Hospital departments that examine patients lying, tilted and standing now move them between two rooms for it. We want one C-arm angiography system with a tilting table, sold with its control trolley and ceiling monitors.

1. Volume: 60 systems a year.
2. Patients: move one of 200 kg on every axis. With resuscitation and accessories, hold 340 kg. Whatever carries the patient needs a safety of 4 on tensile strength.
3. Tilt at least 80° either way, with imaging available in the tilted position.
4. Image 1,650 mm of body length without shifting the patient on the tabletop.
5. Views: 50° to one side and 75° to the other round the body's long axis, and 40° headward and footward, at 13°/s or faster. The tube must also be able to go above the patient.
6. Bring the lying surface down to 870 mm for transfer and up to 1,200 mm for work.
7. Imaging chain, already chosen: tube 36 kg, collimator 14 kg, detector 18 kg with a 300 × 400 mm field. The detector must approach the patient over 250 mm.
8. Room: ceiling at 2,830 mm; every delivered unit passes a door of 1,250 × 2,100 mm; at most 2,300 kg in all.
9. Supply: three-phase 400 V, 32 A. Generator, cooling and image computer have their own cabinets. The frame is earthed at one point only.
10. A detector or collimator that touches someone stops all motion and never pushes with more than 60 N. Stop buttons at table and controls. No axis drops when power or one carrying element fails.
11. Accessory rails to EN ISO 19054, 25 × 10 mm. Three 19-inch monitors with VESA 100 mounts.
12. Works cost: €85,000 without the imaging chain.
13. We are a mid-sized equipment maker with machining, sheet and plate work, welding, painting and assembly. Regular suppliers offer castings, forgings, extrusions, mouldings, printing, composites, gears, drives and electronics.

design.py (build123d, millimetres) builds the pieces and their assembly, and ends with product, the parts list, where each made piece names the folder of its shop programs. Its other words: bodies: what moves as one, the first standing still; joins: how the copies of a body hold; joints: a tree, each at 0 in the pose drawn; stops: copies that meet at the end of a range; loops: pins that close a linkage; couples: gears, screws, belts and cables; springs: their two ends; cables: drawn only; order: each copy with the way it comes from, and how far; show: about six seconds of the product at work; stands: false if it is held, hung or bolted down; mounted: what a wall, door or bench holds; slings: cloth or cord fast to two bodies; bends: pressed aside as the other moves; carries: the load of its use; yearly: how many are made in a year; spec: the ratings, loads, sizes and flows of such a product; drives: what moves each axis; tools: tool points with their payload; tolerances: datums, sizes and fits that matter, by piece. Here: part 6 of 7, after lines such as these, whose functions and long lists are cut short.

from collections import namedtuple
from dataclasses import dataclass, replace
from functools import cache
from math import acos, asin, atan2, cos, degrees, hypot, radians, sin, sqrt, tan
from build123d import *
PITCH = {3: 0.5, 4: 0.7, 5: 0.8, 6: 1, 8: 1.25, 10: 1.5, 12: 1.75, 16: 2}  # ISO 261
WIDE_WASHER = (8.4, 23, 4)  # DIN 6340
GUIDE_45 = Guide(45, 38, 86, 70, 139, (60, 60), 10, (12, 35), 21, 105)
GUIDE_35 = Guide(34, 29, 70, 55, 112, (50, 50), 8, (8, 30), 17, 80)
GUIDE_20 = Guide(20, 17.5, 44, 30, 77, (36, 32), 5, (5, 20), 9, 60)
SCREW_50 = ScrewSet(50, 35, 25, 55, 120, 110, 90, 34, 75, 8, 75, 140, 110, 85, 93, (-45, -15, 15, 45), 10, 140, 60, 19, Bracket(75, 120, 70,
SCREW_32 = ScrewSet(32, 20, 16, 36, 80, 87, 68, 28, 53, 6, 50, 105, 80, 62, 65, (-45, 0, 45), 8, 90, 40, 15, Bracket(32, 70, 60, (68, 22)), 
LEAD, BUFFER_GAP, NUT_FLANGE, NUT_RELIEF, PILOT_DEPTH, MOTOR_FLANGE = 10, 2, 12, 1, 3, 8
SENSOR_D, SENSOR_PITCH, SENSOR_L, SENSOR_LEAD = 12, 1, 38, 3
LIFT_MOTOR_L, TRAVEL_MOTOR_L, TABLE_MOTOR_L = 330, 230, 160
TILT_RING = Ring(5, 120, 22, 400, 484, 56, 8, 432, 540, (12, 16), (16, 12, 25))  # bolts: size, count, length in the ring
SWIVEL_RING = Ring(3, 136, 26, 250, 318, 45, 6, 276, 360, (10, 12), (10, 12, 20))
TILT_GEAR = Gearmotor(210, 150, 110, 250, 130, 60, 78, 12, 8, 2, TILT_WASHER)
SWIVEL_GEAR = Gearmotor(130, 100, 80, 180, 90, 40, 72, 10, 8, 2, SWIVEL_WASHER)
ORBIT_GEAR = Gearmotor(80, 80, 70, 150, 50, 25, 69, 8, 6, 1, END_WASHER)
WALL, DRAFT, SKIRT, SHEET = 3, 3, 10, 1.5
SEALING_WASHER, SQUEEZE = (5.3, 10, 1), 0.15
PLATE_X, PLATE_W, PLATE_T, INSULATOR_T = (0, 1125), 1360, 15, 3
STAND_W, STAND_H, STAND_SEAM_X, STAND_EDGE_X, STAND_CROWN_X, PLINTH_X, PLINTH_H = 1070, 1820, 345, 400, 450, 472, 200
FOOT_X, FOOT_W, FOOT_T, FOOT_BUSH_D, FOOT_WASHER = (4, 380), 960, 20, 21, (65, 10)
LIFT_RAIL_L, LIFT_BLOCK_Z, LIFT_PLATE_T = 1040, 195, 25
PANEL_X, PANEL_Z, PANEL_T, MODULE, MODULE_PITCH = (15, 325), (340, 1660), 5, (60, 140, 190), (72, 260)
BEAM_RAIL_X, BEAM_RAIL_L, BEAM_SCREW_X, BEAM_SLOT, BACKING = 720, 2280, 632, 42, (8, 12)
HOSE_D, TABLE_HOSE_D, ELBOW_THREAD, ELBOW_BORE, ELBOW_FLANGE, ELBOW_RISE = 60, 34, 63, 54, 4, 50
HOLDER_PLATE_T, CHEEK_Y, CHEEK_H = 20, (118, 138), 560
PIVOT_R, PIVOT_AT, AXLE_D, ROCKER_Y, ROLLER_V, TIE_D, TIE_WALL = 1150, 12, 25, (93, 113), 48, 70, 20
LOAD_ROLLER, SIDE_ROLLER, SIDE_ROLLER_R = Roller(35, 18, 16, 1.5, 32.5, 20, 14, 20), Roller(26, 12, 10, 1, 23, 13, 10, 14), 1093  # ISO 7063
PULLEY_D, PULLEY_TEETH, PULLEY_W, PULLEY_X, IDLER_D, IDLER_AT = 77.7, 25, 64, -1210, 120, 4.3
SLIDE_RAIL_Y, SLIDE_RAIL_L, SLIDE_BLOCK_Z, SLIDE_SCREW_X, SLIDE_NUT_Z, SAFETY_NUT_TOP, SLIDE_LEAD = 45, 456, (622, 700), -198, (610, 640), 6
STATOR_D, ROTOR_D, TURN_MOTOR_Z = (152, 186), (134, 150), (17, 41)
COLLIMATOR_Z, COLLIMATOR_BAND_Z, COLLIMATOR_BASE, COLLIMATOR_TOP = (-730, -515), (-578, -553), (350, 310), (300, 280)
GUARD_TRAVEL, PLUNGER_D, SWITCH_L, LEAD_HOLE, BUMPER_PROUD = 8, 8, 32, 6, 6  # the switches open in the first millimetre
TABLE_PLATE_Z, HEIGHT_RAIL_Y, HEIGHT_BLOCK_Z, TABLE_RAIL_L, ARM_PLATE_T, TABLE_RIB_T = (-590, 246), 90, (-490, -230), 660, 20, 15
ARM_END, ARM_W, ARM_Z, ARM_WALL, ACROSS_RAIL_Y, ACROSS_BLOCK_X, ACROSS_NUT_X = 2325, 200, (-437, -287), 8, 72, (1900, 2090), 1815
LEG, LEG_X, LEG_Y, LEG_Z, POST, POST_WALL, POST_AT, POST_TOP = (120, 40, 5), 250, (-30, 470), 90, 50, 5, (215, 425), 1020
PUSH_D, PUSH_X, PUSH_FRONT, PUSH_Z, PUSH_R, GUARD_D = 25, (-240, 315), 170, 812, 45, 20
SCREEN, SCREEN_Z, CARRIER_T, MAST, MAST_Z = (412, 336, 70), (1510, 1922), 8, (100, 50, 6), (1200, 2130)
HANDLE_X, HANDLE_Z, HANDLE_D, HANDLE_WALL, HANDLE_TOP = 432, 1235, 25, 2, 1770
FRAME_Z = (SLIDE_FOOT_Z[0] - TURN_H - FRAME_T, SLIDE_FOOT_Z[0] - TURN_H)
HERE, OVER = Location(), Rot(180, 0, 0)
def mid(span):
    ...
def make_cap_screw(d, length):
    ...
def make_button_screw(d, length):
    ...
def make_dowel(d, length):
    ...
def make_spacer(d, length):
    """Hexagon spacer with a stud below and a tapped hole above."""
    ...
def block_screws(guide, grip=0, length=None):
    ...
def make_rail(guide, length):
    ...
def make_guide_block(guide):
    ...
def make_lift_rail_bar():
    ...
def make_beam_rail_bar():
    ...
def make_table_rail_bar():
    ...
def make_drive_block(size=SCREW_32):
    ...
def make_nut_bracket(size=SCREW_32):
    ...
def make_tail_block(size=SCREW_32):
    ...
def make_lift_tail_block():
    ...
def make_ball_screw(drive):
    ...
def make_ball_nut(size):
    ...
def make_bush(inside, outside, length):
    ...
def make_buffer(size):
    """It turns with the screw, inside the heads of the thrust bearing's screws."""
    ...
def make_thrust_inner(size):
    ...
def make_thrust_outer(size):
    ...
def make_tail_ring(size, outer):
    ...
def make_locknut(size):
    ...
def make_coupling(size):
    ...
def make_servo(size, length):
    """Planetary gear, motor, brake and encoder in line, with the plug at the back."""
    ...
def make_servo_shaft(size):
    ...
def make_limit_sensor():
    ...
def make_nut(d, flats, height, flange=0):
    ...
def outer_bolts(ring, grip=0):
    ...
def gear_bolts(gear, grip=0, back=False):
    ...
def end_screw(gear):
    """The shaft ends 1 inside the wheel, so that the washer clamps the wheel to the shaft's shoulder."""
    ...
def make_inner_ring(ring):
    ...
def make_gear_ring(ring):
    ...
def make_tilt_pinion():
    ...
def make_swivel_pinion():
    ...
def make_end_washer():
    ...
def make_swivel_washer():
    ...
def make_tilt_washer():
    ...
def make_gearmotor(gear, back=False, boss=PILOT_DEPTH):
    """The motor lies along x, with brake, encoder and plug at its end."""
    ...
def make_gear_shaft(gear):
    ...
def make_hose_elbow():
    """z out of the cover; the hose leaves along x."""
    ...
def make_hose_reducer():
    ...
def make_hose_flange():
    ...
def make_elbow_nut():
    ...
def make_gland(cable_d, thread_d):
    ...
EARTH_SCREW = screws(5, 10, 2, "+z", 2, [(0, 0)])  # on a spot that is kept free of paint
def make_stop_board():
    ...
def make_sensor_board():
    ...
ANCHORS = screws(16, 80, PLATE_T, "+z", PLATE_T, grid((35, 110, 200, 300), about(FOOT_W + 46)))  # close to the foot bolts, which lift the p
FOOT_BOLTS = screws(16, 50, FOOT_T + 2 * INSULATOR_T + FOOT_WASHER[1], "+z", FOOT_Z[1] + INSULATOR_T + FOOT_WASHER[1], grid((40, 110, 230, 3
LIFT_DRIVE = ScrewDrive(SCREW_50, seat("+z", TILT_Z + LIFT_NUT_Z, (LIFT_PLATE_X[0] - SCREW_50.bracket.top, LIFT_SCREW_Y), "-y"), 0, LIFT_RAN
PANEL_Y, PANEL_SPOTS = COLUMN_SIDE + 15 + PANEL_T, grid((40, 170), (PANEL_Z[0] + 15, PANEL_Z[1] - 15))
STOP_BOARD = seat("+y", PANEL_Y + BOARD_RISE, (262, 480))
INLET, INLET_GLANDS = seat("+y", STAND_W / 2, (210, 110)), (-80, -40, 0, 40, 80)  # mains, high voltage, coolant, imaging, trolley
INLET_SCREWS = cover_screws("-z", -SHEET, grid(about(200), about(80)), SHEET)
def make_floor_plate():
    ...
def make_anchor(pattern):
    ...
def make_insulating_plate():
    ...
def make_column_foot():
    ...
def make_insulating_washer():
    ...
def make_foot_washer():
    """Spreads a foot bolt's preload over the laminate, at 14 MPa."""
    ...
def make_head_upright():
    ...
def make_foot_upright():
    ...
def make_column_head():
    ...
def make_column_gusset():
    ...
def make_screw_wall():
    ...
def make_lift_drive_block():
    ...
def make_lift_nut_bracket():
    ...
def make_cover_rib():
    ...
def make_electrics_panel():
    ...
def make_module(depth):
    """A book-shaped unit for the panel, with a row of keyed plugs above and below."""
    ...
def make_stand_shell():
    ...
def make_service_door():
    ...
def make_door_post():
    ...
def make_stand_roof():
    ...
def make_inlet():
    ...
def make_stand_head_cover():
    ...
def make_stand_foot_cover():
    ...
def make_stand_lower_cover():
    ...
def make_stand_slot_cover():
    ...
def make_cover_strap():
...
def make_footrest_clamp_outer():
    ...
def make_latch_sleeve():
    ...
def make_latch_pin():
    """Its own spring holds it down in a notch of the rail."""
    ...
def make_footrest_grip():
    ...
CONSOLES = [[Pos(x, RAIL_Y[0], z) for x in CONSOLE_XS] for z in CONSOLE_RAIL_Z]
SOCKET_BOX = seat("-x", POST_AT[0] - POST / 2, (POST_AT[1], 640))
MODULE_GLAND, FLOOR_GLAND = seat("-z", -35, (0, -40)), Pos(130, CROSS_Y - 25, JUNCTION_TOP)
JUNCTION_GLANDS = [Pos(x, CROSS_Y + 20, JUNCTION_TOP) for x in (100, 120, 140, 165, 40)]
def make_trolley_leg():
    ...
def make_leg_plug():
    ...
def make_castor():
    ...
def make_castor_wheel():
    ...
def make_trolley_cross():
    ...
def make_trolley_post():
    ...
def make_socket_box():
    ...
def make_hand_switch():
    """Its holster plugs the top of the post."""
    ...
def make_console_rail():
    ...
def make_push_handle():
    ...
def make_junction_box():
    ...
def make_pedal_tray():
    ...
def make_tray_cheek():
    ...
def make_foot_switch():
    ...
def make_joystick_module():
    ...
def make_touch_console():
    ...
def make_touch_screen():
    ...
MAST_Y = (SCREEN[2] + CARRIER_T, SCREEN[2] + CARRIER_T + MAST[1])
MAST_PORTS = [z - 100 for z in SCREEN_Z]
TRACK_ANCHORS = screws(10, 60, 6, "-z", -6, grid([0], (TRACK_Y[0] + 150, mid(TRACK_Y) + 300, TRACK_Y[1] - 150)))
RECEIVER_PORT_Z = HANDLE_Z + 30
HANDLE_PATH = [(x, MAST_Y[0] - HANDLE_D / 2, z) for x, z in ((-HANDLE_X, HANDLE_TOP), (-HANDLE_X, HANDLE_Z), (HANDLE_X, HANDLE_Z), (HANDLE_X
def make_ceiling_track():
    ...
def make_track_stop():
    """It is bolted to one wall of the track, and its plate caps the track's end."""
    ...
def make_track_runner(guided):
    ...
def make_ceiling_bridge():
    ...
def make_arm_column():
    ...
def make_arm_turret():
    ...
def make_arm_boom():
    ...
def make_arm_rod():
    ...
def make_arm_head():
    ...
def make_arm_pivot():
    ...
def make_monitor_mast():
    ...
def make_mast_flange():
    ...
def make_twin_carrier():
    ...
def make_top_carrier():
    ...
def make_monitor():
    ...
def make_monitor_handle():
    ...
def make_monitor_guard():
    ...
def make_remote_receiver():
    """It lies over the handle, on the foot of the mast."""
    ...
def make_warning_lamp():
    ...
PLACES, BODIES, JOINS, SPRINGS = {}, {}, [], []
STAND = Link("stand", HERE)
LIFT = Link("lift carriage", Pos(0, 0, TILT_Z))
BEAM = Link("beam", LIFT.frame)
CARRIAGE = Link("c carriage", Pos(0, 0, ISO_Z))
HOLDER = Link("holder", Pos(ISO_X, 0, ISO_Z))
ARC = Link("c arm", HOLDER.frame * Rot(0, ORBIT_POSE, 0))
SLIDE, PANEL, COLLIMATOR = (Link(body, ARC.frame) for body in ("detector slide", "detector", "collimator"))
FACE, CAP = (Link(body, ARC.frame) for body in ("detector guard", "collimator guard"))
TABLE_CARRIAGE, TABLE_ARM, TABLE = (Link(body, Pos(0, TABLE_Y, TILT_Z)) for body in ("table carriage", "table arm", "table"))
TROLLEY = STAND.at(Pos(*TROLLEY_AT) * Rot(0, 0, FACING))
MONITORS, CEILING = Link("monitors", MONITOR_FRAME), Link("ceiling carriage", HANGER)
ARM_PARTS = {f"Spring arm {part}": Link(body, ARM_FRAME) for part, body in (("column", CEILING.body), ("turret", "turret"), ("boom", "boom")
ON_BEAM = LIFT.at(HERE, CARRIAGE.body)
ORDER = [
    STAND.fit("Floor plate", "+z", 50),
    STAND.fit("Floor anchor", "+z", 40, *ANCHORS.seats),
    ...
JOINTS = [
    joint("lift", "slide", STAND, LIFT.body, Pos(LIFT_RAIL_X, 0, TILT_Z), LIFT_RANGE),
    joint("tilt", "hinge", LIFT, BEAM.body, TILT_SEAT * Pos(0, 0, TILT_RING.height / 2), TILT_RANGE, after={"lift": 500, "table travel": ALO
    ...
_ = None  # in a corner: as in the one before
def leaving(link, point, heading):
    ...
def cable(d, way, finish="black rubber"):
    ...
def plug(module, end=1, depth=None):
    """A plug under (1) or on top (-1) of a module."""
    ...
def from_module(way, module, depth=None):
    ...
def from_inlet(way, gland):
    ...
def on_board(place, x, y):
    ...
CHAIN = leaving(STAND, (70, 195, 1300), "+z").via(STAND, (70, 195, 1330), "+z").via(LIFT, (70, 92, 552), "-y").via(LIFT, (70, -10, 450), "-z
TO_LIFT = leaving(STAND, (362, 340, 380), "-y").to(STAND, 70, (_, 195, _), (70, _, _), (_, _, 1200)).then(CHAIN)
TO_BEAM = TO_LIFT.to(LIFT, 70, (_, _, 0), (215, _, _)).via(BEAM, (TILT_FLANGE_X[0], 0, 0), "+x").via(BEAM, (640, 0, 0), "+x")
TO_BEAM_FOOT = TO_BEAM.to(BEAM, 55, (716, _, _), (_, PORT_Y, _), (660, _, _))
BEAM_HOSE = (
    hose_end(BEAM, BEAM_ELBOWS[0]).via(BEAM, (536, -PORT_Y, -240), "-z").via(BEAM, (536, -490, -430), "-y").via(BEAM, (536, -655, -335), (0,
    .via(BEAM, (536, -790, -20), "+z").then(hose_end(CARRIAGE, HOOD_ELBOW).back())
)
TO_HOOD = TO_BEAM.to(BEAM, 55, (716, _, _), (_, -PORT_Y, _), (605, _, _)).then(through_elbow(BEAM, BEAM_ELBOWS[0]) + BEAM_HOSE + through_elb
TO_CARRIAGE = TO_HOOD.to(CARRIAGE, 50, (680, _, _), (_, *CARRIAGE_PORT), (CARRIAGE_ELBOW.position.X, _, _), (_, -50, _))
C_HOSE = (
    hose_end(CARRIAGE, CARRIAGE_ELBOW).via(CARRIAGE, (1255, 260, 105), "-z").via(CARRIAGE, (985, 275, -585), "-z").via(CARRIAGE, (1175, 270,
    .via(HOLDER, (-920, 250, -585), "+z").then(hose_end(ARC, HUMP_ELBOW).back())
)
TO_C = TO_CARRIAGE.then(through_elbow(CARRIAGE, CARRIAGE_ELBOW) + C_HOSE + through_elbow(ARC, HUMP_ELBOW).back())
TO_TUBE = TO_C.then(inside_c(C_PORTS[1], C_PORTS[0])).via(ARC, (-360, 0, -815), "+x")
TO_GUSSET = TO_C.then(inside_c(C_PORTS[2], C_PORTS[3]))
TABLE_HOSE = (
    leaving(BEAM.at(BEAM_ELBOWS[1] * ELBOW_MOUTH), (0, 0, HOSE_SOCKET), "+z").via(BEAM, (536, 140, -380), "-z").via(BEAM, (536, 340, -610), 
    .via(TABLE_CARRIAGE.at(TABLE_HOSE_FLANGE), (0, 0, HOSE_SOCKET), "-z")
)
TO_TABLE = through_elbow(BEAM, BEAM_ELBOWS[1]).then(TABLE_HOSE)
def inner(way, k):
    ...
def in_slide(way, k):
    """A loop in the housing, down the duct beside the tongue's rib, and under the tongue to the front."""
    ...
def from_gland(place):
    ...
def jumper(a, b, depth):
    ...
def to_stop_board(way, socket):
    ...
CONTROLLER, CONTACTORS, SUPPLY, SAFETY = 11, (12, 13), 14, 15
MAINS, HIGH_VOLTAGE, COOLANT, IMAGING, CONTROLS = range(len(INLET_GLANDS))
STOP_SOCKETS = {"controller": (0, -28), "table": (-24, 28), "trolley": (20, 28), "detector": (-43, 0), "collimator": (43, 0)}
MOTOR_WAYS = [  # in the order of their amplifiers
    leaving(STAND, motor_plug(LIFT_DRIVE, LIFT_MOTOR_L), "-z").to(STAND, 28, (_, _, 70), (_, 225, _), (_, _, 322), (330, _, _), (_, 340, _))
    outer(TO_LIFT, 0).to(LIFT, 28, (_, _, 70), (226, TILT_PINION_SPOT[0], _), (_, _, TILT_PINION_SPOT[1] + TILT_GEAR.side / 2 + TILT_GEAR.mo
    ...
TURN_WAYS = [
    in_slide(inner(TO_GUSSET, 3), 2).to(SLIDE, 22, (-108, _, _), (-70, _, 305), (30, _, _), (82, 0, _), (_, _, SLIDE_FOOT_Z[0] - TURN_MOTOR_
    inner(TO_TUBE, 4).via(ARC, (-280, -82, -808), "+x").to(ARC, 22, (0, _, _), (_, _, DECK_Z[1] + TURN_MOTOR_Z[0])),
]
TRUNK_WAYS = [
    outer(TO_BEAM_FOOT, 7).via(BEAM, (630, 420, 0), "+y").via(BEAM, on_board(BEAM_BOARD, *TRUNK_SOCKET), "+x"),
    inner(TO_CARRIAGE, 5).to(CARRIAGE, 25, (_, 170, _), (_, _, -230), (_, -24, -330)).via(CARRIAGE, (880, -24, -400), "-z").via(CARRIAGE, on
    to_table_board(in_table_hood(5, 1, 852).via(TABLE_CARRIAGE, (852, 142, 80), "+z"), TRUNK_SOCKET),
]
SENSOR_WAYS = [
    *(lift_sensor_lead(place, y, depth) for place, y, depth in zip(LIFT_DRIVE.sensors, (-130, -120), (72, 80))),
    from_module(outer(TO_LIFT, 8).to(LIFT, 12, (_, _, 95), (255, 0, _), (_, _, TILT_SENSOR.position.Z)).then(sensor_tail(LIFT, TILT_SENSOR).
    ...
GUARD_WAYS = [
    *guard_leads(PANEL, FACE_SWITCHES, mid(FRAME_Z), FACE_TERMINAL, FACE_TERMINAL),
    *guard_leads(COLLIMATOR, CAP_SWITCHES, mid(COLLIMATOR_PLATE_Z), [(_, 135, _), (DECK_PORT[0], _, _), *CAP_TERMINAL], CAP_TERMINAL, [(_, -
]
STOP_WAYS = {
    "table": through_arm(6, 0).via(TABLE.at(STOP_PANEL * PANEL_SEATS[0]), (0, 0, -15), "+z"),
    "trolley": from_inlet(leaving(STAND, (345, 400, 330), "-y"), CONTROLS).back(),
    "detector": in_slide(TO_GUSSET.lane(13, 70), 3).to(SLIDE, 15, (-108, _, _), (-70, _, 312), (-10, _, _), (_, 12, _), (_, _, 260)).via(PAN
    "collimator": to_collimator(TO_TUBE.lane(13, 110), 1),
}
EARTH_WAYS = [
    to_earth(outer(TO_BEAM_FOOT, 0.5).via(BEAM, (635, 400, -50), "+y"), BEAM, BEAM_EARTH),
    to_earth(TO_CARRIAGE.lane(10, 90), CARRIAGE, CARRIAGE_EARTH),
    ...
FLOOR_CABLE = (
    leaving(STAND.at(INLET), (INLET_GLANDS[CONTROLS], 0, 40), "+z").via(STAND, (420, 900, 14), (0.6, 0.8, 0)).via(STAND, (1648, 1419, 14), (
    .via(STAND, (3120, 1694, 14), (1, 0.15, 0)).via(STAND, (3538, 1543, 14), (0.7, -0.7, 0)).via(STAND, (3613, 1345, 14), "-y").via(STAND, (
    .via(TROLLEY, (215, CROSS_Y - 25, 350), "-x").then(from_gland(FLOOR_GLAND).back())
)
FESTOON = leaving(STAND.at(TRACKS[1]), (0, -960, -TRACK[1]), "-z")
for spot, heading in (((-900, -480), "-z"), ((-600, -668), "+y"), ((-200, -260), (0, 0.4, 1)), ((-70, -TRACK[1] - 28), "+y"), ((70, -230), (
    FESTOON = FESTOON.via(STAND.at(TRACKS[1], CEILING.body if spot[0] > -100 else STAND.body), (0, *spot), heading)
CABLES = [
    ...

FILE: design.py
    cable(2, leaving(CAP, (76, 0, COLLIMATOR_Z[1]), "-z").via(COLLIMATOR, (76, 20, COLLIMATOR_Z[1] - WALL - GUARD_TRAVEL - 1), "-z")),
    cable(7, from_inlet(in_slide(inner(TO_GUSSET, 10), 1).to(SLIDE, 22, (-105, _, _), (-70, _, 298), (-15, _, _), (8, -10, _), (_, _, 260)).via(PANEL, (0, 0, FRAME_Z[0]), "-z"), IMAGING)),
    *(cable(4, to_stop_board(way, socket), "yellow rubber") for socket, way in STOP_WAYS.items()),
    *(cable(2, way, "yellow rubber") for way in GUARD_WAYS),
    cable(14, leaving(STAND.at(INLET), (INLET_GLANDS[MAINS], 0, 0), "-z").to(STAND, 42, (_, PANEL_Y + 80, _), (plug(CONTACTORS[0]).X, _, 280), plug(CONTACTORS[0], 1, 80))),  # mains
    *(cable(9, jumper(a, b, 40)) for a, b in (CONTACTORS, (CONTACTORS[1], 10), *((k + 1, k) for k in range(10)))),  # 400 V, 24 V and field bus from amplifier to amplifier
    *(cable(7, jumper(a, b, depth), "red rubber") for a, b, depth in ((CONTACTORS[0], SUPPLY, 60), (SUPPLY, CONTROLLER, 75), (SUPPLY, SAFETY, 28), *((k + 1, k, 60) for k in range(CONTROLLER)))),
    *(cable(5, jumper(SAFETY, module, depth), "yellow rubber") for module, depth in ((CONTACTORS[0], 88), (CONTACTORS[1], 50), (CONTROLLER, 67.5), (10, 100))),
    *(cable(5, jumper(k + 1, k, 100), "yellow rubber") for k in range(10)),
    cable(7, from_module(leaving(STAND, on_board(STOP_BOARD, *STOP_SOCKETS["controller"]), "-y"), SAFETY, 60), "yellow rubber"),
    cable(5, from_module(from_inlet(leaving(STAND, (335, 410, 330), "-y"), IMAGING).back(), SAFETY, 30), "yellow rubber"),
    cable(6, from_module(from_inlet(leaving(STAND, (355, 420, 330), "-y"), IMAGING).back(), CONTROLLER, 24), "#6b3f8f rubber"),
    cable(7, from_module(from_inlet(leaving(STAND, (345, 420, 330), "-y"), CONTROLS).back(), CONTROLLER, 64), "#6b3f8f rubber"),
    *(cable(d, leaving(STAND.at(INLET), (u, 0, 40), "+z").to(STAND, 3 * d, (_, STAND_W / 2 + 160 + u, _), (0, _, _)), "grey rubber") for u, d in zip(INLET_GLANDS, (14, 30, 24, 20))),  # mains, high voltage and coolant, from the wall duct
    cable(28, FLOOR_CABLE, "#5d5b5e rubber"),
    *(cable(6, from_gland(JUNCTION_GLANDS[k]).via(TROLLEY, (115 + 7 * k, 350, 600), "+z").then(from_gland(place * MODULE_GLAND).back()), "#c9ccbc plastic") for k, place in enumerate(CONSOLES[0])),
    cable(6, leaving(TROLLEY.at(CONSOLES[0][1]), (0, -20, 42), "+z").via(TROLLEY.at(CONSOLES[1][1]), (0, -20, -35), "+z"), "#c9ccbc plastic"),
    cable(6, from_gland(JUNCTION_GLANDS[3]).via(TROLLEY.at(SOCKET_BOX), (0, 35, 12), "-y"), "#c9ccbc plastic"),
    cable(12, leaving(TROLLEY.at(SOCKET_BOX), (0, 35, 40), "+y").via(TROLLEY, (250, 380, 450), "+x").via(TROLLEY, (262, POST_AT[1] - 30, PUSH_Z), "+z").via(TROLLEY, (POST_AT[0] + POST + 5, POST_AT[1], POST_TOP - 85), "+z"), "#e6e4d6 plastic"),
    cable(5, leaving(TROLLEY, (-120, 228, 43), "+z").via(TROLLEY, (-130, 250, 250), "+z").via(TROLLEY, (-80, 280, 390), "+x").then(from_gland(JUNCTION_GLANDS[4]).back()), "#c9ccbc plastic"),
    cable(55, FESTOON.via(CEILING, (125, 0, -100), "-x"), "white plastic"),
    *(cable(7, leaving(MONITORS, (x / 20, mid(MAST_Y), MAST_Z[1] + 10), "-z").to(MONITORS, 21, (_, _, z), (_, MAST_Y[1] + 30, _), (x, _, _), (_, SCREEN[2], _))) for x, z in ((-140, MAST_PORTS[0]), (140, MAST_PORTS[0]), (100, MAST_PORTS[1]))),
    cable(5, leaving(MONITORS, (0, mid(MAST_Y) - 10, MAST_Z[1] + 10), "-z").to(MONITORS, 15, (_, _, RECEIVER_PORT_Z), (_, MAST_Y[0], _))),  # remote receiver
    *(cable(3, leaving(MONITORS, (x / 200, y - HANDLE_D / 2 - 1, HANDLE_Z), "+y").to(MONITORS, 9, (_, y, _), (x / 2, _, _)).to(MONITORS, 2 * HANDLE_D, (x, _, _), (_, _, z - 15))) for x, y, z in HANDLE_PATH[::3]),  # warning lamps
]


# ======== Parts list
CREAM, GREY, FRAME, BAND, BLACK = "#dfe1d0 paint", "#b3b1ab paint", "#70767a paint", "#8f9ab8", "#1b1b1d"
STEEL, THIN_STEEL, ALUMINIUM, THIN_ALUMINIUM = "structural steel S355", "steel DC01", "aluminium 6061-T6", "aluminium 5052-H32"


def made(folder, material, finish):
    return {"folder": folder, "material": material, "finish": finish}


def bought(name, material, finish, grams=None, *threads):
    listed = [one for group in threads for one in group]
    return {"bought": name, "material": material, "finish": finish, **({"grams": grams} if grams else {}), **({"threads": listed} if listed else {})}


def thread(male, d, pitch, span, *places):
    return [{"male": male, "d": d, "pitch": pitch, "from": list((p * Pos(0, 0, span[0])).position), "to": list((p * Pos(0, 0, span[1])).position)} for p in places or [HERE]]


def tapped(*patterns):
    return [one for p in patterns for one in thread(False, p.d, PITCH[p.d], (-p.grip, -p.length - 2 * PITCH[p.d]), *p.seats)]


def switch_threads(places):
    return thread(False, SENSOR_D, SENSOR_PITCH, (-GUARD_TRAVEL - 1, SWITCH_Z[0]), *places)


def spacer(d, length):
    return bought(f"hexagon spacer M{d}x{length}, male-female", "steel", "zinc steel", None, thread(True, d, PITCH[d], (0, -1.6 * d)), thread(False, d, PITCH[d], (length, length - 2.4 * d)))


def cam_roller(roller, grams):
    name = f"stud track roller {roller.d}x{roller.width} with eccentric collar, M{roller.stud}x{roller.pitch}, sealed"
    return bought(name, "steel", "steel", grams, thread(True, roller.stud, roller.pitch, (-roller.eccentric_l, -roller.stud_l)))


def roller_nut(roller, height):
    return bought(f"low flange nut M{roller.stud}x{roller.pitch}, serrated", "steel", "zinc steel", None, thread(False, roller.stud, roller.pitch, (0, height)))


def placed(piece, shape):
    return [place * shape for place in PLACES[piece]]


GUIDE_NAMES = {45: "linear ball guide size 45, ISO 12090", 35: "linear ball guide size 35 with absolute scale, ISO 12090", 20: "linear ball guide size 20 with absolute scale, ISO 12090"}
BALL_SCREWS = {d: f"ball screw {d}x{LEAD} with flanged nut and safety nut, ends machined" for d in (32, 50)}
MOTORS = {
    "lift": "servo gearmotor 400 V 1.5 kW, planetary 10:1, with 24 V brake and multiturn encoder",
    "travel": "servo gearmotor 400 V 1 kW, planetary 3:1, with 24 V brake and multiturn encoder",
    "table travel": "servo gearmotor 400 V 1 kW, planetary 5:1, with 24 V brake and multiturn encoder",
    "table": "servo gearmotor 400 V 400 W, planetary 7:1, with 24 V brake and multiturn encoder",
    "tilt": "servo gearmotor 400 V 1 kW, helical-worm 730:1, output on taper roller bearings for 45 kN, with 24 V brake and multiturn encoder",
    "swivel": "servo gearmotor 400 V 750 W, right-angle 200:1, output on taper roller bearings for 16 kN, with 24 V brake and multiturn encoder",
    "orbit": "servo gearmotor 400 V 500 W, right-angle 43:1, with 24 V brake and multiturn encoder",
    "slide": "lead screw actuator Tr16x4 with safety nut and limit switches, servo gearmotor 150 W 2.5:1, with 24 V brake, multiturn encoder and hand drive",
    "turn": "frameless torque motor 186x24, 20 N m",
}
TILT_BEARING, SWIVEL_BEARING = (f"crossed-roller slewing bearing, bore {r.bore}, {r.teeth} teeth of module {r.module}, sealed, with magnetic scale" for r in (TILT_RING, SWIVEL_RING))
TURN_BEARING_NAME = "crossed-roller bearing 55x120x15 with absolute angle encoder"
TUBE_NAME = "X-ray tube assembly 125 kV, rotating anode, oil-filled and water-cooled"
GUARD_SWITCH_NAME = "plunger safety switch M12x1, two positive-opening break contacts, travel 8, 24 V"
BELT_NAME = "toothed belt 25 AT10, steel cord, open length, matched pair"
ARM_NAME = "ceiling spring arm for 60 kg, with parallel rod, friction brakes and cables for 230 V, 24 V and video"
CASTOR_NAME = "twin castor 75 with brake, stud M10"
LATCH_NAME = "spring-loaded indexing plunger M12 with rest position, long pin 10"

if __name__ == "__main__":
    assembly = Compound(children=[
        *placed("Floor plate", make_floor_plate()),  # Floor plate
        *placed("Floor anchor", make_anchor(ANCHORS)),  # Floor anchor
        *placed("Insulating plate", make_insulating_plate()),  # Insulating plate
        *placed("Column foot", make_column_foot()),  # Column foot
        *placed("Head upright", make_head_upright()),  # Head upright
        *placed("Foot upright", make_foot_upright()),  # Foot upright
        *placed("Column head", make_column_head()),  # Column head
        *placed("Screw wall", make_screw_wall()),  # Screw wall
        *placed("Lift rail bar", make_lift_rail_bar()),  # Lift rail bar
        *placed("Column gusset", make_column_gusset()),  # Column gusset
        *placed("Cover rib", make_cover_rib()),  # Cover rib
        *placed("Door post", make_door_post()),  # Door post
        *placed("Insulating bush", make_bush(FOOT_BOLTS.d + 0.5, FOOT_BUSH_D, FOOT_T + INSULATOR_T - 1)),  # Insulating bush
        *placed("Insulating washer", make_insulating_washer()),  # Insulating washer
        *placed("Foot washer", make_foot_washer()),  # Foot washer
        *placed("Earth lug", make_bush(5.3, 11, EARTH_SCREW.grip)),  # Earth lug
        *placed("Lift rail", make_rail(GUIDE_45, LIFT_RAIL_L)),  # Lift rail
        *placed("Guide block 45", make_guide_block(GUIDE_45)),  # Guide block 45
        *placed("Lift screw", make_ball_screw(LIFT_DRIVE)),  # Lift screw
        *placed("Lift buffer", make_buffer(SCREW_50)),  # Lift buffer
        *placed("Lift thrust bearing inner", make_thrust_inner(SCREW_50)),  # Lift thrust bearing inner
        *placed("Lift thrust bearing outer", make_thrust_outer(SCREW_50)),  # Lift thrust bearing outer
        *placed("Lift locknut", make_locknut(SCREW_50)),  # Lift locknut
        *placed("Lift coupling", make_coupling(SCREW_50)),  # Lift coupling
        *placed("Lift drive block", make_lift_drive_block()),  # Lift drive block
        *placed("Lift motor", make_servo(SCREW_50, LIFT_MOTOR_L)),  # Lift motor
        *placed("Lift motor shaft", make_servo_shaft(SCREW_50)),  # Lift motor shaft
        *placed("Lift ball nut", make_ball_nut(SCREW_50)),  # Lift ball nut
        *placed("Lift nut bracket", make_lift_nut_bracket()),  # Lift nut bracket
        *placed("Lift tail bearing inner", make_tail_ring(SCREW_50, False)),  # Lift tail bearing inner
        *placed("Lift tail bearing outer", make_tail_ring(SCREW_50, True)),  # Lift tail bearing outer
        *placed("Lift tail block", make_lift_tail_block()),  # Lift tail block
        *placed("Limit sensor", make_limit_sensor()),  # Limit sensor
        *placed("Sensor lock nut", make_nut(SENSOR_D, 17, 3)),  # Sensor lock nut
        *placed("Spacer M5x15", make_spacer(5, 15)),  # Spacer M5x15
        *placed("Electrics panel", make_electrics_panel()),  # Electrics panel
        *placed("Servo amplifier", make_module(MODULE[1])),  # Servo amplifier
        *placed("Motion controller", make_module(110)),  # Motion controller
        *placed("Contactor", make_module(100)),  # Contactor
        *placed("Power supply", make_module(125)),  # Power supply
        *placed("Safety controller", make_module(110)),  # Safety controller
        *placed("Spacer M3x10", make_spacer(3, 10)),  # Spacer M3x10
        *placed("Stop board", make_stop_board()),  # Stop board
        *placed("Lift carriage", make_lift_carriage()),  # Lift carriage
        *placed("Tilt motor", make_gearmotor(TILT_GEAR)),  # Tilt motor
        *placed("Tilt motor shaft", make_gear_shaft(TILT_GEAR)),  # Tilt motor shaft
        *placed("Ring read head", make_limit_sensor()),  # Ring read head
        *placed("Tilt ring inner", make_inner_ring(TILT_RING)),  # Tilt ring inner
        *placed("Tilt ring gear", make_gear_ring(TILT_RING)),  # Tilt ring gear
        *placed("Tilt pinion", make_tilt_pinion()),  # Tilt pinion
        *placed("Tilt washer", make_tilt_washer()),  # Tilt washer
        *placed("Lower flange", make_lower_flange()),  # Lower flange
        *placed("Beam web", make_beam_web()),  # Beam web
        *placed("Upper flange", make_upper_flange()),  # Upper flange
        *placed("Beam rail bar", make_beam_rail_bar()),  # Beam rail bar
        *placed("Hub plate", make_hub_plate()),  # Hub plate
        *placed("Web doubler", make_web_doubler()),  # Web doubler
        *placed("Tilt neck", make_tilt_neck()),  # Tilt neck
        *placed("Beam post", make_beam_post()),  # Beam post
        *placed("Tilt flange", make_tilt_flange()),  # Tilt flange
        *placed("Cable clamp", make_cable_clamp()),  # Cable clamp
        *placed("Beam rail", make_rail(GUIDE_35, BEAM_RAIL_L)),  # Beam rail
        *placed("Guide block 35", make_guide_block(GUIDE_35)),  # Guide block 35
        *placed("C travel screw", make_ball_screw(TRAVEL_DRIVE)),  # C travel screw
        *placed("Buffer", make_buffer(SCREW_32)),  # Buffer
        *placed("Thrust bearing inner", make_thrust_inner(SCREW_32)),  # Thrust bearing inner
        *placed("Thrust bearing outer", make_thrust_outer(SCREW_32)),  # Thrust bearing outer
        *placed("Locknut", make_locknut(SCREW_32)),  # Locknut
        *placed("Coupling", make_coupling(SCREW_32)),  # Coupling
        *placed("Drive block", make_drive_block()),  # Drive block
        *placed("Travel motor", make_servo(SCREW_32, TRAVEL_MOTOR_L)),  # Travel motor
        *placed("Travel motor shaft", make_servo_shaft(SCREW_32)),  # Travel motor shaft
        *placed("Ball nut", make_ball_nut(SCREW_32)),  # Ball nut
        *placed("Nut bracket", make_nut_bracket()),  # Nut bracket
        *placed("Tail bearing inner", make_tail_ring(SCREW_32, False)),  # Tail bearing inner
        *placed("Tail bearing outer", make_tail_ring(SCREW_32, True)),  # Tail bearing outer
        *placed("Tail block", make_tail_block()),  # Tail block
        *placed("Table travel screw", make_ball_screw(ALONG_DRIVE)),  # Table travel screw
        *placed("Table travel motor", make_servo(SCREW_32, TRAVEL_MOTOR_L)),  # Table travel motor
        *placed("Table travel motor shaft", make_servo_shaft(SCREW_32)),  # Table travel motor shaft
        *placed("Driven shoe", make_driven_shoe()),  # Driven shoe
        *placed("Shoe rib", make_shoe_rib()),  # Shoe rib
        *placed("Shoe", make_shoe()),  # Shoe
        *placed("Sensor board", make_sensor_board()),  # Sensor board
        *placed("Beam end", make_beam_end()),  # Beam end
        *placed("Beam back cover", make_beam_back_cover()),  # Beam back cover
        *placed("Hose elbow", make_hose_elbow()),  # Hose elbow
        *placed("Elbow nut", make_elbow_nut()),  # Elbow nut
        *placed("Hose reducer", make_hose_reducer()),  # Hose reducer
        *placed("Beam front cover", make_beam_front_cover()),  # Beam front cover
        *placed("Slot lip", make_slot_lip()),  # Slot lip
        *placed("Cover backing", make_cover_backing()),  # Cover backing
        *placed("Upper mask", make_upper_mask()),  # Upper mask
        *placed("Lower mask", make_lower_mask()),  # Lower mask
        *placed("Mask bracket", make_mask_bracket()),  # Mask bracket
        *placed("Slot blind", make_slot_blind()),  # Slot blind
        *placed("Stand shell", make_stand_shell()),  # Stand shell
        *placed("Service door", make_service_door()),  # Service door
        *placed("Inlet", make_inlet()),  # Inlet
        *placed("Stand roof", make_stand_roof()),  # Stand roof
        *placed("Stand lower cover", make_stand_lower_cover()),  # Stand lower cover
        *placed("Cover strap", make_cover_strap()),  # Cover strap
        *placed("Sealing washer", make_bush(*SEALING_WASHER)),  # Sealing washer
        *placed("Stand slot cover", make_stand_slot_cover()),  # Stand slot cover
        *placed("Stand head cover", make_stand_head_cover()),  # Stand head cover
        *placed("Stand foot cover", make_stand_foot_cover()),  # Stand foot cover
        *placed("Carriage plate", make_carriage_plate()),  # Carriage plate
        *placed("Yoke", make_yoke()),  # Yoke
        *placed("Fitting strip", make_fitting_strip()),  # Fitting strip
        *placed("Front post", make_front_post()),  # Front post
        *placed("Back post", make_back_post()),  # Back post
        *placed("Swivel motor", make_gearmotor(SWIVEL_GEAR)),  # Swivel motor
        *placed("Swivel motor shaft", make_gear_shaft(SWIVEL_GEAR)),  # Swivel motor shaft
        *placed("Swivel ring inner", make_inner_ring(SWIVEL_RING)),  # Swivel ring inner
        *placed("Swivel ring gear", make_gear_ring(SWIVEL_RING)),  # Swivel ring gear
        *placed("Swivel pinion", make_swivel_pinion()),  # Swivel pinion
        *placed("Swivel washer", make_swivel_washer()),  # Swivel washer
        *placed("End washer", make_end_washer()),  # End washer
        *placed("Swivel hub", make_swivel_hub()),  # Swivel hub
        *placed("Carriage cover", make_carriage_cover()),  # Carriage cover
        *placed("Carriage buffer", make_carriage_buffer()),  # Carriage buffer
        *placed("Carriage hood", make_carriage_hood()),  # Carriage hood
        *placed("Carriage pan", make_carriage_pan()),  # Carriage pan
        *placed("Holder base", make_holder_base()),  # Holder base
        *placed("Holder cheek", make_holder_cheek()),  # Holder cheek
        *placed("Holder wrap", make_holder_wrap()),  # Holder wrap
        *placed("Orbit motor", make_gearmotor(ORBIT_GEAR, back=True)),  # Orbit motor
        *placed("Orbit motor shaft", make_gear_shaft(ORBIT_GEAR)),  # Orbit motor shaft
        *placed("Orbit pulley", make_orbit_pulley()),  # Orbit pulley
        *placed("Cheek block", make_cheek_block()),  # Cheek block
        *placed("Jack nut", make_nut(8, 13, 6.8)),  # Jack nut
        *placed("Jack screw", make_jack_screw()),  # Jack screw
        *placed("Holder axle", make_holder_axle()),  # Holder axle
        *placed("Belt loop", make_belt_loop()),  # Belt loop
        *placed("Idler", make_bush(AXLE_D, IDLER_D, PULLEY_W)),  # Idler
        *placed("Idler spacer", make_idler_spacer()),  # Idler spacer
        *placed("Wide washer", make_bush(*WIDE_WASHER)),  # Wide washer
        *placed("C profile", make_c_profile()),  # C profile
        *placed("Inner race", make_inner_race()),  # Inner race
        *placed("Outer race", make_outer_race()),  # Outer race
        *placed("Side race", make_side_race()),  # Side race
        *placed("Orbit tape", make_orbit_tape()),  # Orbit tape
        *placed("C buffer", make_c_buffer()),  # C buffer
        *placed("Orbit belt", make_orbit_belt()),  # Orbit belt
        *placed("Belt comb", make_belt_comb()),  # Belt comb
        *placed("Belt clamp", make_belt_clamp()),  # Belt clamp
        *placed("Rocker", make_rocker()),  # Rocker
        *placed("Rocker tie", make_rocker_tie()),  # Rocker tie
        *placed("Side roller", make_cam_roller(SIDE_ROLLER)),  # Side roller
        *placed("Side roller nut", make_nut(SIDE_ROLLER.stud, 15, 8, 19)),  # Side roller nut
        *placed("Load roller", make_cam_roller(LOAD_ROLLER)),  # Load roller
        *placed("Load roller nut", make_nut(LOAD_ROLLER.stud, 24, 10, 29)),  # Load roller nut
        *placed("Thrust washer", make_bush(AXLE_D + 0.2, 42, CHEEK_Y[0] - ROCKER_Y[1])),  # Thrust washer
        *placed("Spacer M5x40", make_spacer(5, 40)),  # Spacer M5x40
        *placed("Holder cap", make_holder_cap()),  # Holder cap
        *placed("Groove guard", make_groove_guard()),  # Groove guard
        *placed("Orbit buffer", make_orbit_buffer()),  # Orbit buffer
        *placed("Cover bar", make_cover_bar()),  # Cover bar
        *placed("Tube cover bar", make_tube_cover_bar()),  # Tube cover bar
        *placed("Tube bridge", make_tube_bridge()),  # Tube bridge
        *placed("Turn housing", make_turn_housing()),  # Turn housing
        *placed("Turn stator", make_bush(*STATOR_D, TURN_MOTOR_Z[1] - TURN_MOTOR_Z[0])),  # Turn stator
        *placed("Turn bearing outer", make_turn_outer_ring()),  # Turn bearing outer
        *placed("Turn bearing inner", make_turn_inner_ring()),  # Turn bearing inner
        *placed("Turn hub", make_turn_hub()),  # Turn hub
        *placed("Turn rotor", make_bush(*ROTOR_D, TURN_MOTOR_Z[1] - TURN_MOTOR_Z[0])),  # Turn rotor
        *placed("Tube housing", make_tube_housing()),  # Tube housing
        *placed("Tube insert", make_tube_insert()),  # Tube insert
        *placed("Collimator plate", make_collimator_plate()),  # Collimator plate
        *placed("Collimator", make_collimator()),  # Collimator
        *placed("Tube cover head", make_tube_cover_head()),  # Tube cover head
        *placed("Tube cover foot", make_tube_cover_foot()),  # Tube cover foot
        *placed("Tube end cap", make_tube_end_cap()),  # Tube end cap
        *placed("Dose meter", make_dose_meter()),  # Dose meter
        *placed("Collimator skirt", make_collimator_skirt()),  # Collimator skirt
        *placed("Collimator bumper", make_collimator_bumper()),  # Collimator bumper
        *placed("Guard switch", make_guard_switch()),  # Guard switch
        *placed("Guard plunger", make_guard_plunger()),  # Guard plunger
        *placed("Guard spring", make_guard_spring()),  # Guard spring
        *placed("Collimator cap", make_collimator_cap()),  # Collimator cap
        *placed("Slide foot", make_slide_foot()),  # Slide foot
        *placed("Slide spine", make_slide_spine()),  # Slide spine
        *placed("Slide rib", make_slide_rib()),  # Slide rib
        *placed("Slide rail", make_rail(GUIDE_20, SLIDE_RAIL_L)),  # Slide rail
        *placed("Guide block 20", make_guide_block(GUIDE_20)),  # Guide block 20
        *placed("Slide nut", make_slide_nut()),  # Slide nut
        *placed("Slide screw", make_slide_screw()),  # Slide screw
        *placed("Slide motor", make_slide_motor()),  # Slide motor
        *placed("Tongue", make_tongue()),  # Tongue

        *placed("Tongue rib", make_tongue_rib()),  # Tongue rib
        *placed("Tongue foot", make_tongue_foot()),  # Tongue foot
        *placed("Trim weight", make_trim_weight()),  # Trim weight
        *placed("Top end cap", make_top_end_cap()),  # Top end cap
        *placed("Slide duct", make_slide_duct()),  # Slide duct
        *placed("Cable clip", make_cable_clip()),  # Cable clip
        *placed("Slide housing head", make_slide_housing_head()),  # Slide housing head
        *placed("Slide housing foot", make_slide_housing_foot()),  # Slide housing foot
        *placed("Slide cover", make_slide_cover()),  # Slide cover
        *placed("Detector cover", make_detector_cover()),  # Detector cover
        *placed("Detector frame", make_detector_frame()),  # Detector frame
        *placed("Flat detector", make_flat_detector()),  # Flat detector
        *placed("Detector bumper", make_detector_bumper()),  # Detector bumper
        *placed("Detector face", make_detector_face()),  # Detector face
        *placed("Scatter grid", make_scatter_grid()),  # Scatter grid
        *placed("Membrane key", make_membrane_key()),  # Membrane key
        *placed("Release key", make_release_key()),  # Release key
        *placed("Cable housing head", make_cable_housing_head()),  # Cable housing head
        *placed("Cable housing foot", make_cable_housing_foot()),  # Cable housing foot
        *placed("Table plate", make_table_plate()),  # Table plate
        *placed("Hose flange", make_hose_flange()),  # Hose flange
        *placed("Table rib", make_table_rib()),  # Table rib
        *placed("Table rail bar", make_table_rail_bar()),  # Table rail bar
        *placed("Table post", make_table_post()),  # Table post
        *placed("Table rail", make_rail(GUIDE_35, TABLE_RAIL_L)),  # Table rail
        *placed("Table height screw", make_ball_screw(HEIGHT_DRIVE)),  # Table height screw
        *placed("Table motor", make_servo(SCREW_32, TABLE_MOTOR_L)),  # Table motor
        *placed("Table motor shaft", make_servo_shaft(SCREW_32)),  # Table motor shaft
        *placed("Arm plate", make_arm_plate()),  # Arm plate
        *placed("Arm root", make_arm_root()),  # Arm root
        *placed("Table arm", make_table_arm()),  # Table arm
        *placed("Upper bellows", make_bellows(ARM_Z[1], ARM_SLOT_Z[1] + 18)),  # Upper bellows
        *placed("Lower bellows", make_bellows(ARM_SLOT_Z[0] - 18, ARM_Z[0])),  # Lower bellows
        *placed("Table hood", make_table_hood()),  # Table hood
        *placed("Table hood back", make_table_hood_back()),  # Table hood back
        *placed("Table across screw", make_ball_screw(ACROSS_DRIVE)),  # Table across screw
        *placed("Arm hood", make_arm_hood()),  # Arm hood
        *placed("Saddle", make_saddle()),  # Saddle
        *placed("Nose plate", make_nose_plate()),  # Nose plate
        *placed("Stop panel", make_stop_panel()),  # Stop panel
        *placed("Sleeve head", make_sleeve_head()),  # Sleeve head
        *placed("Sleeve foot", make_sleeve_foot()),  # Sleeve foot
        *placed("Stop button", make_stop_button()),  # Stop button
        *placed("Reset button", make_reset_button()),  # Reset button
        *placed("Panel socket", make_panel_socket()),  # Panel socket
        *placed("Table base", make_table_base()),  # Table base
        *placed("Tabletop", make_tabletop()),  # Tabletop
        *placed("Footrest clamp inner", make_footrest_clamp_inner()),  # Footrest clamp inner
        *placed("Footrest clamp outer", make_footrest_clamp_outer()),  # Footrest clamp outer
        *placed("Footrest", make_footrest()),  # Footrest
        *placed("Footrest grip", make_footrest_grip()),  # Footrest grip
        *placed("Latch sleeve", make_latch_sleeve()),  # Latch sleeve
        *placed("Latch pin", make_latch_pin()),  # Latch pin
        *placed("Head mattress", make_head_mattress()),  # Head mattress
        *placed("Body mattress", make_body_mattress()),  # Body mattress
        *placed("Foot pad", make_foot_pad()),  # Foot pad
        *placed("Bolster", make_bolster()),  # Bolster
        *placed("Trolley cross", make_trolley_cross()),  # Trolley cross
        *placed("Trolley leg", make_trolley_leg()),  # Trolley leg
        *placed("Trolley post", make_trolley_post()),  # Trolley post
        *placed("Console rail", make_console_rail()),  # Console rail
        *placed("Push handle", make_push_handle()),  # Push handle
        *placed("Pedal tray", make_pedal_tray()),  # Pedal tray
        *placed("Tray cheek", make_tray_cheek()),  # Tray cheek
        *placed("Castor", make_castor()),  # Castor
        *placed("Castor wheel", make_castor_wheel()),  # Castor wheel
        *placed("Castor nut", make_nut(10, 16, 8.4)),  # Castor nut
        *placed("Leg plug", make_leg_plug()),  # Leg plug
        *placed("Junction box", make_junction_box()),  # Junction box
        *placed("Socket box", make_socket_box()),  # Socket box
        *placed("Foot switch", make_foot_switch()),  # Foot switch
        *placed("Joystick module", make_joystick_module()),  # Joystick module
        *placed("Touch console", make_touch_console()),  # Touch console
        *placed("Touch screen", make_touch_screen()),  # Touch screen
        *placed("Cable gland", make_gland(6, 12)),  # Cable gland
        *placed("Floor cable gland", make_gland(28, 40)),  # Floor cable gland
        *placed("Hand switch", make_hand_switch()),  # Hand switch
        *placed("Ceiling track", make_ceiling_track()),  # Ceiling track
        *placed("Ceiling anchor", make_anchor(TRACK_ANCHORS)),  # Ceiling anchor
        *placed("Ceiling bridge", make_ceiling_bridge()),  # Ceiling bridge
        *placed("Spring arm column", make_arm_column()),  # Spring arm column
        *placed("Spring arm turret", make_arm_turret()),  # Spring arm turret
        *placed("Spring arm boom", make_arm_boom()),  # Spring arm boom
        *placed("Spring arm rod", make_arm_rod()),  # Spring arm rod
        *placed("Spring arm head", make_arm_head()),  # Spring arm head
        *placed("Spring arm pivot", make_arm_pivot()),  # Spring arm pivot
        *placed("Track runner", make_track_runner(False)),  # Track runner
        *placed("Guided runner", make_track_runner(True)),  # Guided runner
        *placed("Track stop", make_track_stop()),  # Track stop
        *placed("Monitor mast", make_monitor_mast()),  # Monitor mast
        *placed("Mast flange", make_mast_flange()),  # Mast flange
        *placed("Monitor handle", make_monitor_handle()),  # Monitor handle
        *placed("Monitor guard", make_monitor_guard()),  # Monitor guard
        *placed("Remote receiver", make_remote_receiver()),  # Remote receiver
        *placed("Warning lamp", make_warning_lamp()),  # Warning lamp
        *placed("Twin carrier", make_twin_carrier()),  # Twin carrier
        *placed("Monitor", make_monitor()),  # Monitor
        *placed("Top carrier", make_top_carrier()),  # Top carrier
        *placed("Button screw M5x10", make_button_screw(5, 10)),  # Button screw M5x10
        *placed("Button screw M5x12", make_button_screw(5, 12)),  # Button screw M5x12
        *placed("Button screw M5x16", make_button_screw(5, 16)),  # Button screw M5x16
        *placed("Button screw M6x16", make_button_screw(6, 16)),  # Button screw M6x16
        *placed("Button screw M6x20", make_button_screw(6, 20)),  # Button screw M6x20
        *placed("Button screw M10x45", make_button_screw(10, 45)),  # Button screw M10x45
        *placed("Cap screw M3x6", make_cap_screw(3, 6)),  # Cap screw M3x6
        *placed("Cap screw M4x12", make_cap_screw(4, 12)),  # Cap screw M4x12
        *placed("Cap screw M4x20", make_cap_screw(4, 20)),  # Cap screw M4x20
        *placed("Cap screw M5x10", make_cap_screw(5, 10)),  # Cap screw M5x10
        *placed("Cap screw M5x12", make_cap_screw(5, 12)),  # Cap screw M5x12
        *placed("Cap screw M5x18", make_cap_screw(5, 18)),  # Cap screw M5x18
        *placed("Cap screw M5x20", make_cap_screw(5, 20)),  # Cap screw M5x20
        *placed("Cap screw M5x25", make_cap_screw(5, 25)),  # Cap screw M5x25
        *placed("Cap screw M5x30", make_cap_screw(5, 30)),  # Cap screw M5x30
        *placed("Cap screw M6x20", make_cap_screw(6, 20)),  # Cap screw M6x20
        *placed("Cap screw M6x25", make_cap_screw(6, 25)),  # Cap screw M6x25
        *placed("Cap screw M6x30", make_cap_screw(6, 30)),  # Cap screw M6x30
        *placed("Cap screw M6x40", make_cap_screw(6, 40)),  # Cap screw M6x40
        *placed("Cap screw M6x50", make_cap_screw(6, 50)),  # Cap screw M6x50
        *placed("Cap screw M8x20", make_cap_screw(8, 20)),  # Cap screw M8x20
        *placed("Cap screw M8x25", make_cap_screw(8, 25)),  # Cap screw M8x25
        *placed("Cap screw M8x30", make_cap_screw(8, 30)),  # Cap screw M8x30
        *placed("Cap screw M8x35", make_cap_screw(8, 35)),  # Cap screw M8x35
        *placed("Cap screw M8x50", make_cap_screw(8, 50)),  # Cap screw M8x50
        *placed("Cap screw M8x90", make_cap_screw(8, 90)),  # Cap screw M8x90
        *placed("Cap screw M10x25", make_cap_screw(10, 25)),  # Cap screw M10x25
        *placed("Cap screw M10x30", make_cap_screw(10, 30)),  # Cap screw M10x30
        *placed("Cap screw M10x35", make_cap_screw(10, 35)),  # Cap screw M10x35
        *placed("Cap screw M10x40", make_cap_screw(10, 40)),  # Cap screw M10x40
        *placed("Cap screw M10x45", make_cap_screw(10, 45)),  # Cap screw M10x45
        *placed("Cap screw M10x140", make_cap_screw(10, 140)),  # Cap screw M10x140
        *placed("Cap screw M12x30", make_cap_screw(12, 30)),  # Cap screw M12x30
        *placed("Cap screw M12x35", make_cap_screw(12, 35)),  # Cap screw M12x35
        *placed("Cap screw M12x40", make_cap_screw(12, 40)),  # Cap screw M12x40
        *placed("Cap screw M12x45", make_cap_screw(12, 45)),  # Cap screw M12x45
        *placed("Cap screw M12x55", make_cap_screw(12, 55)),  # Cap screw M12x55
        *placed("Cap screw M16x50", make_cap_screw(16, 50)),  # Cap screw M16x50
        *placed("Cap screw M16x55", make_cap_screw(16, 55)),  # Cap screw M16x55
        *placed("Dowel 10x40", make_dowel(10, 40)),  # Dowel 10x40
        *placed("Dowel 16x45", make_dowel(16, 45)),  # Dowel 16x45
        *placed("Dowel 16x50", make_dowel(16, 50)),  # Dowel 16x50
    ])

product = {
    "name": "Multipurpose tilting C-arm angiography system",
    "yearly": 60,
    "pieces": {
        "Floor plate": made("floor_plate", STEEL, "#8d8880 paint"),
        "Floor anchor": bought("concrete anchor M16 with nut and washer", "steel", "zinc steel"),
        "Insulating plate": made("insulating_plate", "phenolic laminate", "#4a3524 plastic"),
        "Column foot": made("column_foot", STEEL, FRAME),
        "Head upright": made("head_upright", STEEL, FRAME),
        "Foot upright": made("foot_upright", STEEL, FRAME),
        "Column head": made("column_head", STEEL, FRAME),
        "Screw wall": made("screw_wall", STEEL, FRAME),
        "Lift rail bar": made("lift_rail_bar", STEEL, FRAME),
        "Column gusset": made("column_gusset", STEEL, FRAME),
        "Cover rib": made("cover_rib", STEEL, FRAME),
        "Door post": made("door_post", STEEL, FRAME),
        "Insulating bush": bought("insulating sleeve 16.5x21x22", "phenolic laminate", "#4a3524 plastic"),
        "Insulating washer": made("insulating_washer", "phenolic laminate", "#4a3524 plastic"),
        "Foot washer": made("foot_washer", STEEL, "zinc steel"),
        "Earth lug": bought("earth ring terminal M5 with toothed washer", "copper", "copper"),
        "Lift rail": bought(GUIDE_NAMES[45], "steel", "steel"),
        "Guide block 45": bought(GUIDE_NAMES[45], "steel", "steel", 2700, tapped(block_screws(GUIDE_45))),
        "Lift screw": bought(BALL_SCREWS[50], "steel", "steel", None, thread(True, SCREW_50.journal, 1.5, (0, -14))),
        "Lift buffer": bought("buffer ring for a 50 mm spindle, 90 Shore A", "rubber NBR", "black rubber"),
        "Lift thrust bearing inner": bought("flanged double-row thrust bearing 35x90x34, sealed", "steel", "steel"),
        "Lift thrust bearing outer": bought("flanged double-row thrust bearing 35x90x34, sealed", "steel", "steel"),
        "Lift locknut": bought("precision locknut M35x1.5", "steel", "blackened steel", None, thread(False, SCREW_50.journal, 1.5, (0, -12))),
        "Lift coupling": bought("keyed shaft coupling, bores 25", "steel", "steel"),
        "Lift drive block": made("lift_drive_block", ALUMINIUM, "aluminium"),
        "Lift motor": bought(MOTORS["lift"], "aluminium", "black paint", 16000),
        "Lift motor shaft": bought(MOTORS["lift"], "steel", "steel"),
        "Lift ball nut": bought(BALL_SCREWS[50], "steel", "steel"),
        "Lift nut bracket": made("lift_nut_bracket", ALUMINIUM, "aluminium"),
        "Lift tail bearing inner": {"bought": "BEARING 6205"},
        "Lift tail bearing outer": {"bought": "BEARING 6205"},
        "Lift tail block": made("lift_tail_block", ALUMINIUM, "aluminium"),
        "Limit sensor": bought("inductive sensor M12x1, range 4 on all metals, 24 V", "brass", "chrome", 25, thread(True, SENSOR_D, SENSOR_PITCH, (0, -SENSOR_L))),
        "Sensor lock nut": bought("thin hexagon nut M12x1, 17 across flats", "brass", "chrome", 3, thread(False, SENSOR_D, SENSOR_PITCH, (0, 3))),
        "Spacer M5x15": spacer(5, 15),
        "Electrics panel": made("electrics_panel", THIN_ALUMINIUM, "aluminium"),
        "Servo amplifier": bought("servo amplifier 400 V 5 A, 15 A peak, with two-channel safe torque off, brake output and braking resistor", "PC-ABS V0", "#454b52 plastic", 1500),
        "Motion controller": bought("motion controller 24 V, field bus", "PC-ABS V0", "#454b52 plastic", 700),
        "Contactor": bought("contactor 400 V 25 A with circuit breaker 16 A and mirror contact, coil 24 V", "PC-ABS V0", "#454b52 plastic", 900),
        "Power supply": bought("power supply 400 V to 24 V 20 A, fused", "PC-ABS V0", "#454b52 plastic", 1200),
        "Safety controller": bought("safety controller 24 V, PL e to ISO 13849, pulsed two-channel inputs, monitored reset, contactor feedback, six safe outputs", "PC-ABS V0", "#e0b81c plastic", 600),
        "Spacer M3x10": spacer(3, 10),
        "Stop board": made("stop_board", "FR4", "green plastic"),
        "Lift carriage": made("lift_carriage", STEEL, FRAME),
        "Tilt motor": bought(MOTORS["tilt"], "aluminium", "black paint", 42000, tapped(gear_bolts(TILT_GEAR))),
        "Tilt motor shaft": bought(MOTORS["tilt"], "steel", "steel", None, tapped(end_screw(TILT_GEAR))),
        "Ring read head": bought("magnetic angle sensor M12x1, 24 V", "brass", "chrome", 25, thread(True, SENSOR_D, SENSOR_PITCH, (0, -SENSOR_L))),
        "Tilt ring inner": bought(TILT_BEARING, "steel", "steel"),
        "Tilt ring gear": bought(TILT_BEARING, "steel", "steel", None, tapped(outer_bolts(TILT_RING))),
        "Tilt pinion": made("tilt_pinion", "alloy steel 42CrMo4", "blackened steel"),
        "Tilt washer": made("tilt_washer", STEEL, "zinc steel"),
        "Lower flange": made("lower_flange", STEEL, FRAME),
        "Beam web": made("beam_web", STEEL, FRAME),
        "Upper flange": made("upper_flange", STEEL, FRAME),
        "Beam rail bar": made("beam_rail_bar", STEEL, FRAME),
        "Hub plate": made("hub_plate", STEEL, FRAME),
        "Web doubler": made("web_doubler", STEEL, FRAME),
        "Tilt neck": made("tilt_neck", STEEL, FRAME),
        "Beam post": made("beam_post", STEEL, FRAME),
        "Tilt flange": made("tilt_flange", STEEL, FRAME),
        "Cable clamp": bought("split cable clamp bush 110, for a loom of 70", "rubber EPDM", "black rubber", 230),
        "Beam rail": bought(GUIDE_NAMES[35], "steel", "steel"),
        "Guide block 35": bought(GUIDE_NAMES[35], "steel", "steel", 1450, tapped(block_screws(GUIDE_35))),
        "C travel screw": bought(BALL_SCREWS[32], "steel", "steel", None, thread(True, SCREW_32.journal, 1.5, (0, -14))),
        "Buffer": bought("buffer ring for a 32 mm spindle, 90 Shore A", "rubber NBR", "black rubber"),
        "Thrust bearing inner": bought("flanged double-row thrust bearing 20x68x28, sealed", "steel", "steel"),
        "Thrust bearing outer": bought("flanged double-row thrust bearing 20x68x28, sealed", "steel", "steel"),
        "Locknut": bought("precision locknut M20x1.5", "steel", "blackened steel", None, thread(False, SCREW_32.journal, 1.5, (0, -12))),
        "Coupling": bought("keyed shaft coupling, bores 16", "steel", "steel"),
        "Drive block": made("drive_block", ALUMINIUM, "aluminium"),
        "Travel motor": bought(MOTORS["travel"], "aluminium", "black paint", 5800),
        "Travel motor shaft": bought(MOTORS["travel"], "steel", "steel"),
        "Ball nut": bought(BALL_SCREWS[32], "steel", "steel"),
        "Nut bracket": made("nut_bracket", ALUMINIUM, "aluminium"),
        "Tail bearing inner": {"bought": "BEARING 6004"},
        "Tail bearing outer": {"bought": "BEARING 6004"},
        "Tail block": made("tail_block", ALUMINIUM, "aluminium"),
        "Table travel screw": bought(BALL_SCREWS[32], "steel", "steel", None, thread(True, SCREW_32.journal, 1.5, (0, -14))),
        "Table travel motor": bought(MOTORS["table travel"], "aluminium", "black paint", 5800),
        "Table travel motor shaft": bought(MOTORS["table travel"], "steel", "steel"),
        "Driven shoe": made("driven_shoe", STEEL, FRAME),
        "Shoe rib": made("shoe_rib", STEEL, FRAME),
        "Shoe": made("shoe", STEEL, FRAME),
        "Sensor board": made("sensor_board", "FR4", "green plastic"),
        "Beam end": made("beam_end", ALUMINIUM, CREAM),
        "Beam back cover": made("beam_back_cover", THIN_ALUMINIUM, CREAM),
        "Hose elbow": bought("divisible conduit elbow M63x1.5", "PA6", "#c9ccbc plastic", 180, thread(True, ELBOW_THREAD, 1.5, (0, -12))),
        "Elbow nut": bought("divisible locknut M63x1.5", "PA6", "grey plastic", 15, thread(False, ELBOW_THREAD, 1.5, (0, -7))),
        "Hose reducer": bought("conduit reducing sleeve 54 to 34", "rubber EPDM", "grey rubber"),
        "Beam front cover": made("beam_front_cover", THIN_ALUMINIUM, CREAM),
        "Slot lip": bought("edge profile with sealing lip 20, for sheet 1.5", "rubber EPDM", "grey rubber"),
        "Cover backing": bought("self-adhesive foam strip 12x10", "foam", "black rubber"),
        "Upper mask": made("upper_mask", THIN_STEEL, GREY),
        "Lower mask": made("lower_mask", THIN_STEEL, GREY),
        "Mask bracket": made("mask_bracket", THIN_STEEL, GREY),
        "Slot blind": bought("folding way cover of coated cloth", "fabric", "#a4a5a6 plastic", 120),
        "Stand shell": made("stand_shell", THIN_STEEL, CREAM),
        "Service door": made("service_door", THIN_STEEL, CREAM),
        "Inlet": bought("connector plate: mains 400 V 32 A with earth, high voltage, coolant, data", "aluminium", "aluminium", 900, tapped(INLET_SCREWS)),
        "Stand roof": made("stand_roof", THIN_STEEL, CREAM),
        "Stand lower cover": made("stand_lower_cover", "ABS V0", CREAM),
        "Cover strap": made("cover_strap", ALUMINIUM, "aluminium"),
        "Sealing washer": bought("rubber washer 5.3x10x1", "rubber EPDM", "grey rubber"),
        "Stand slot cover": made("stand_slot_cover", "ABS V0", CREAM),
        "Stand head cover": made("stand_head_cover", "ABS V0", CREAM),
        "Stand foot cover": made("stand_foot_cover", "ABS V0", CREAM),
        "Carriage plate": made("carriage_plate", STEEL, FRAME),
        "Yoke": made("yoke", STEEL, CREAM),
        "Fitting strip": made("fitting_strip", STEEL, "blackened steel"),
        "Front post": made("front_post", STEEL, FRAME),
        "Back post": made("back_post", STEEL, FRAME),
        "Swivel motor": bought(MOTORS["swivel"], "aluminium", "black paint", 12000, tapped(gear_bolts(SWIVEL_GEAR))),
        "Swivel motor shaft": bought(MOTORS["swivel"], "steel", "steel", None, tapped(end_screw(SWIVEL_GEAR))),
        "Swivel ring inner": bought(SWIVEL_BEARING, "steel", "steel"),
        "Swivel ring gear": bought(SWIVEL_BEARING, "steel", "steel", None, tapped(outer_bolts(SWIVEL_RING))),
        "Swivel pinion": made("swivel_pinion", "alloy steel 42CrMo4", "blackened steel"),
        "Swivel washer": made("swivel_washer", STEEL, "zinc steel"),
        "End washer": made("end_washer", STEEL, "zinc steel"),
        "Swivel hub": made("swivel_hub", "aluminium A356", "aluminium"),
        "Carriage cover": made("carriage_cover", "ABS V0", CREAM),
        "Carriage buffer": bought("push-in rubber buffer 44", "rubber EPDM", "#5d5b5e rubber"),
        "Carriage hood": made("carriage_hood", "ABS V0", CREAM),
        "Carriage pan": made("carriage_pan", "ABS V0", CREAM),
        "Holder base": made("holder_base", ALUMINIUM, "aluminium"),
        "Holder cheek": made("holder_cheek", ALUMINIUM, "aluminium"),
        "Holder wrap": made("holder_wrap", THIN_ALUMINIUM, CREAM),
        "Orbit motor": bought(MOTORS["orbit"], "aluminium", "black paint", 5000, tapped(gear_bolts(ORBIT_GEAR, back=True))),
        "Orbit motor shaft": bought(MOTORS["orbit"], "steel", "steel", None, tapped(end_screw(ORBIT_GEAR))),
        "Orbit pulley": bought("toothed pulley AT10, 25 teeth, two tracks, bore 25 with keyway", "aluminium", "aluminium"),
        "Cheek block": made("cheek_block", ALUMINIUM, "aluminium"),
        "Jack nut": {"bought": "ISO4032 M8"},
        "Jack screw": {"bought": f"ISO4017 M{JACK_SCREW.d}x{JACK_SCREW.length}"},
        "Holder axle": made("holder_axle", "steel C45", "blackened steel"),
        "Belt loop": bought(BELT_NAME, "TPU", "black rubber"),
        "Idler": bought("belt idler 120x64 on sealed ball bearings", "aluminium", "aluminium", 1100),
        "Idler spacer": made("idler_spacer", STEEL, "zinc steel"),
        "Wide washer": bought("hardened clamping washer 8.4x23x4", "steel", "zinc steel"),
        "C profile": made("c_profile", "aluminium 6063-T6", CREAM),
        "Inner race": made("inner_race", "stainless spring steel 301", "stainless steel"),
        "Outer race": made("outer_race", "stainless spring steel 301", "stainless steel"),
        "Side race": made("side_race", "stainless spring steel 301", "stainless steel"),
        "Orbit tape": bought("self-adhesive magnetic tape 10x1, absolute code", "rubber NBR", "grey rubber"),
        "C buffer": bought("self-adhesive rubber buffer 16x7", "rubber EPDM", "#5d5b5e rubber"),
        "Orbit belt": bought(BELT_NAME, "TPU", "black rubber"),
        "Belt comb": made("belt_comb", STEEL, "zinc steel"),
        "Belt clamp": made("belt_clamp", STEEL, "zinc steel"),
        "Rocker": made("rocker", STEEL, "zinc steel"),
        "Rocker tie": made("rocker_tie", ALUMINIUM, "aluminium"),
        "Side roller": cam_roller(SIDE_ROLLER, 62),
        "Side roller nut": roller_nut(SIDE_ROLLER, 8),
        "Load roller": cam_roller(LOAD_ROLLER, 177),
        "Load roller nut": roller_nut(LOAD_ROLLER, 10),
        "Thrust washer": bought("bronze thrust washer 25x42x5", "bronze", "bronze"),
        "Spacer M5x40": spacer(5, 40),
        "Holder cap": made("holder_cap", "ABS V0", CREAM),
        "Groove guard": made("groove_guard", STEEL, "zinc steel"),
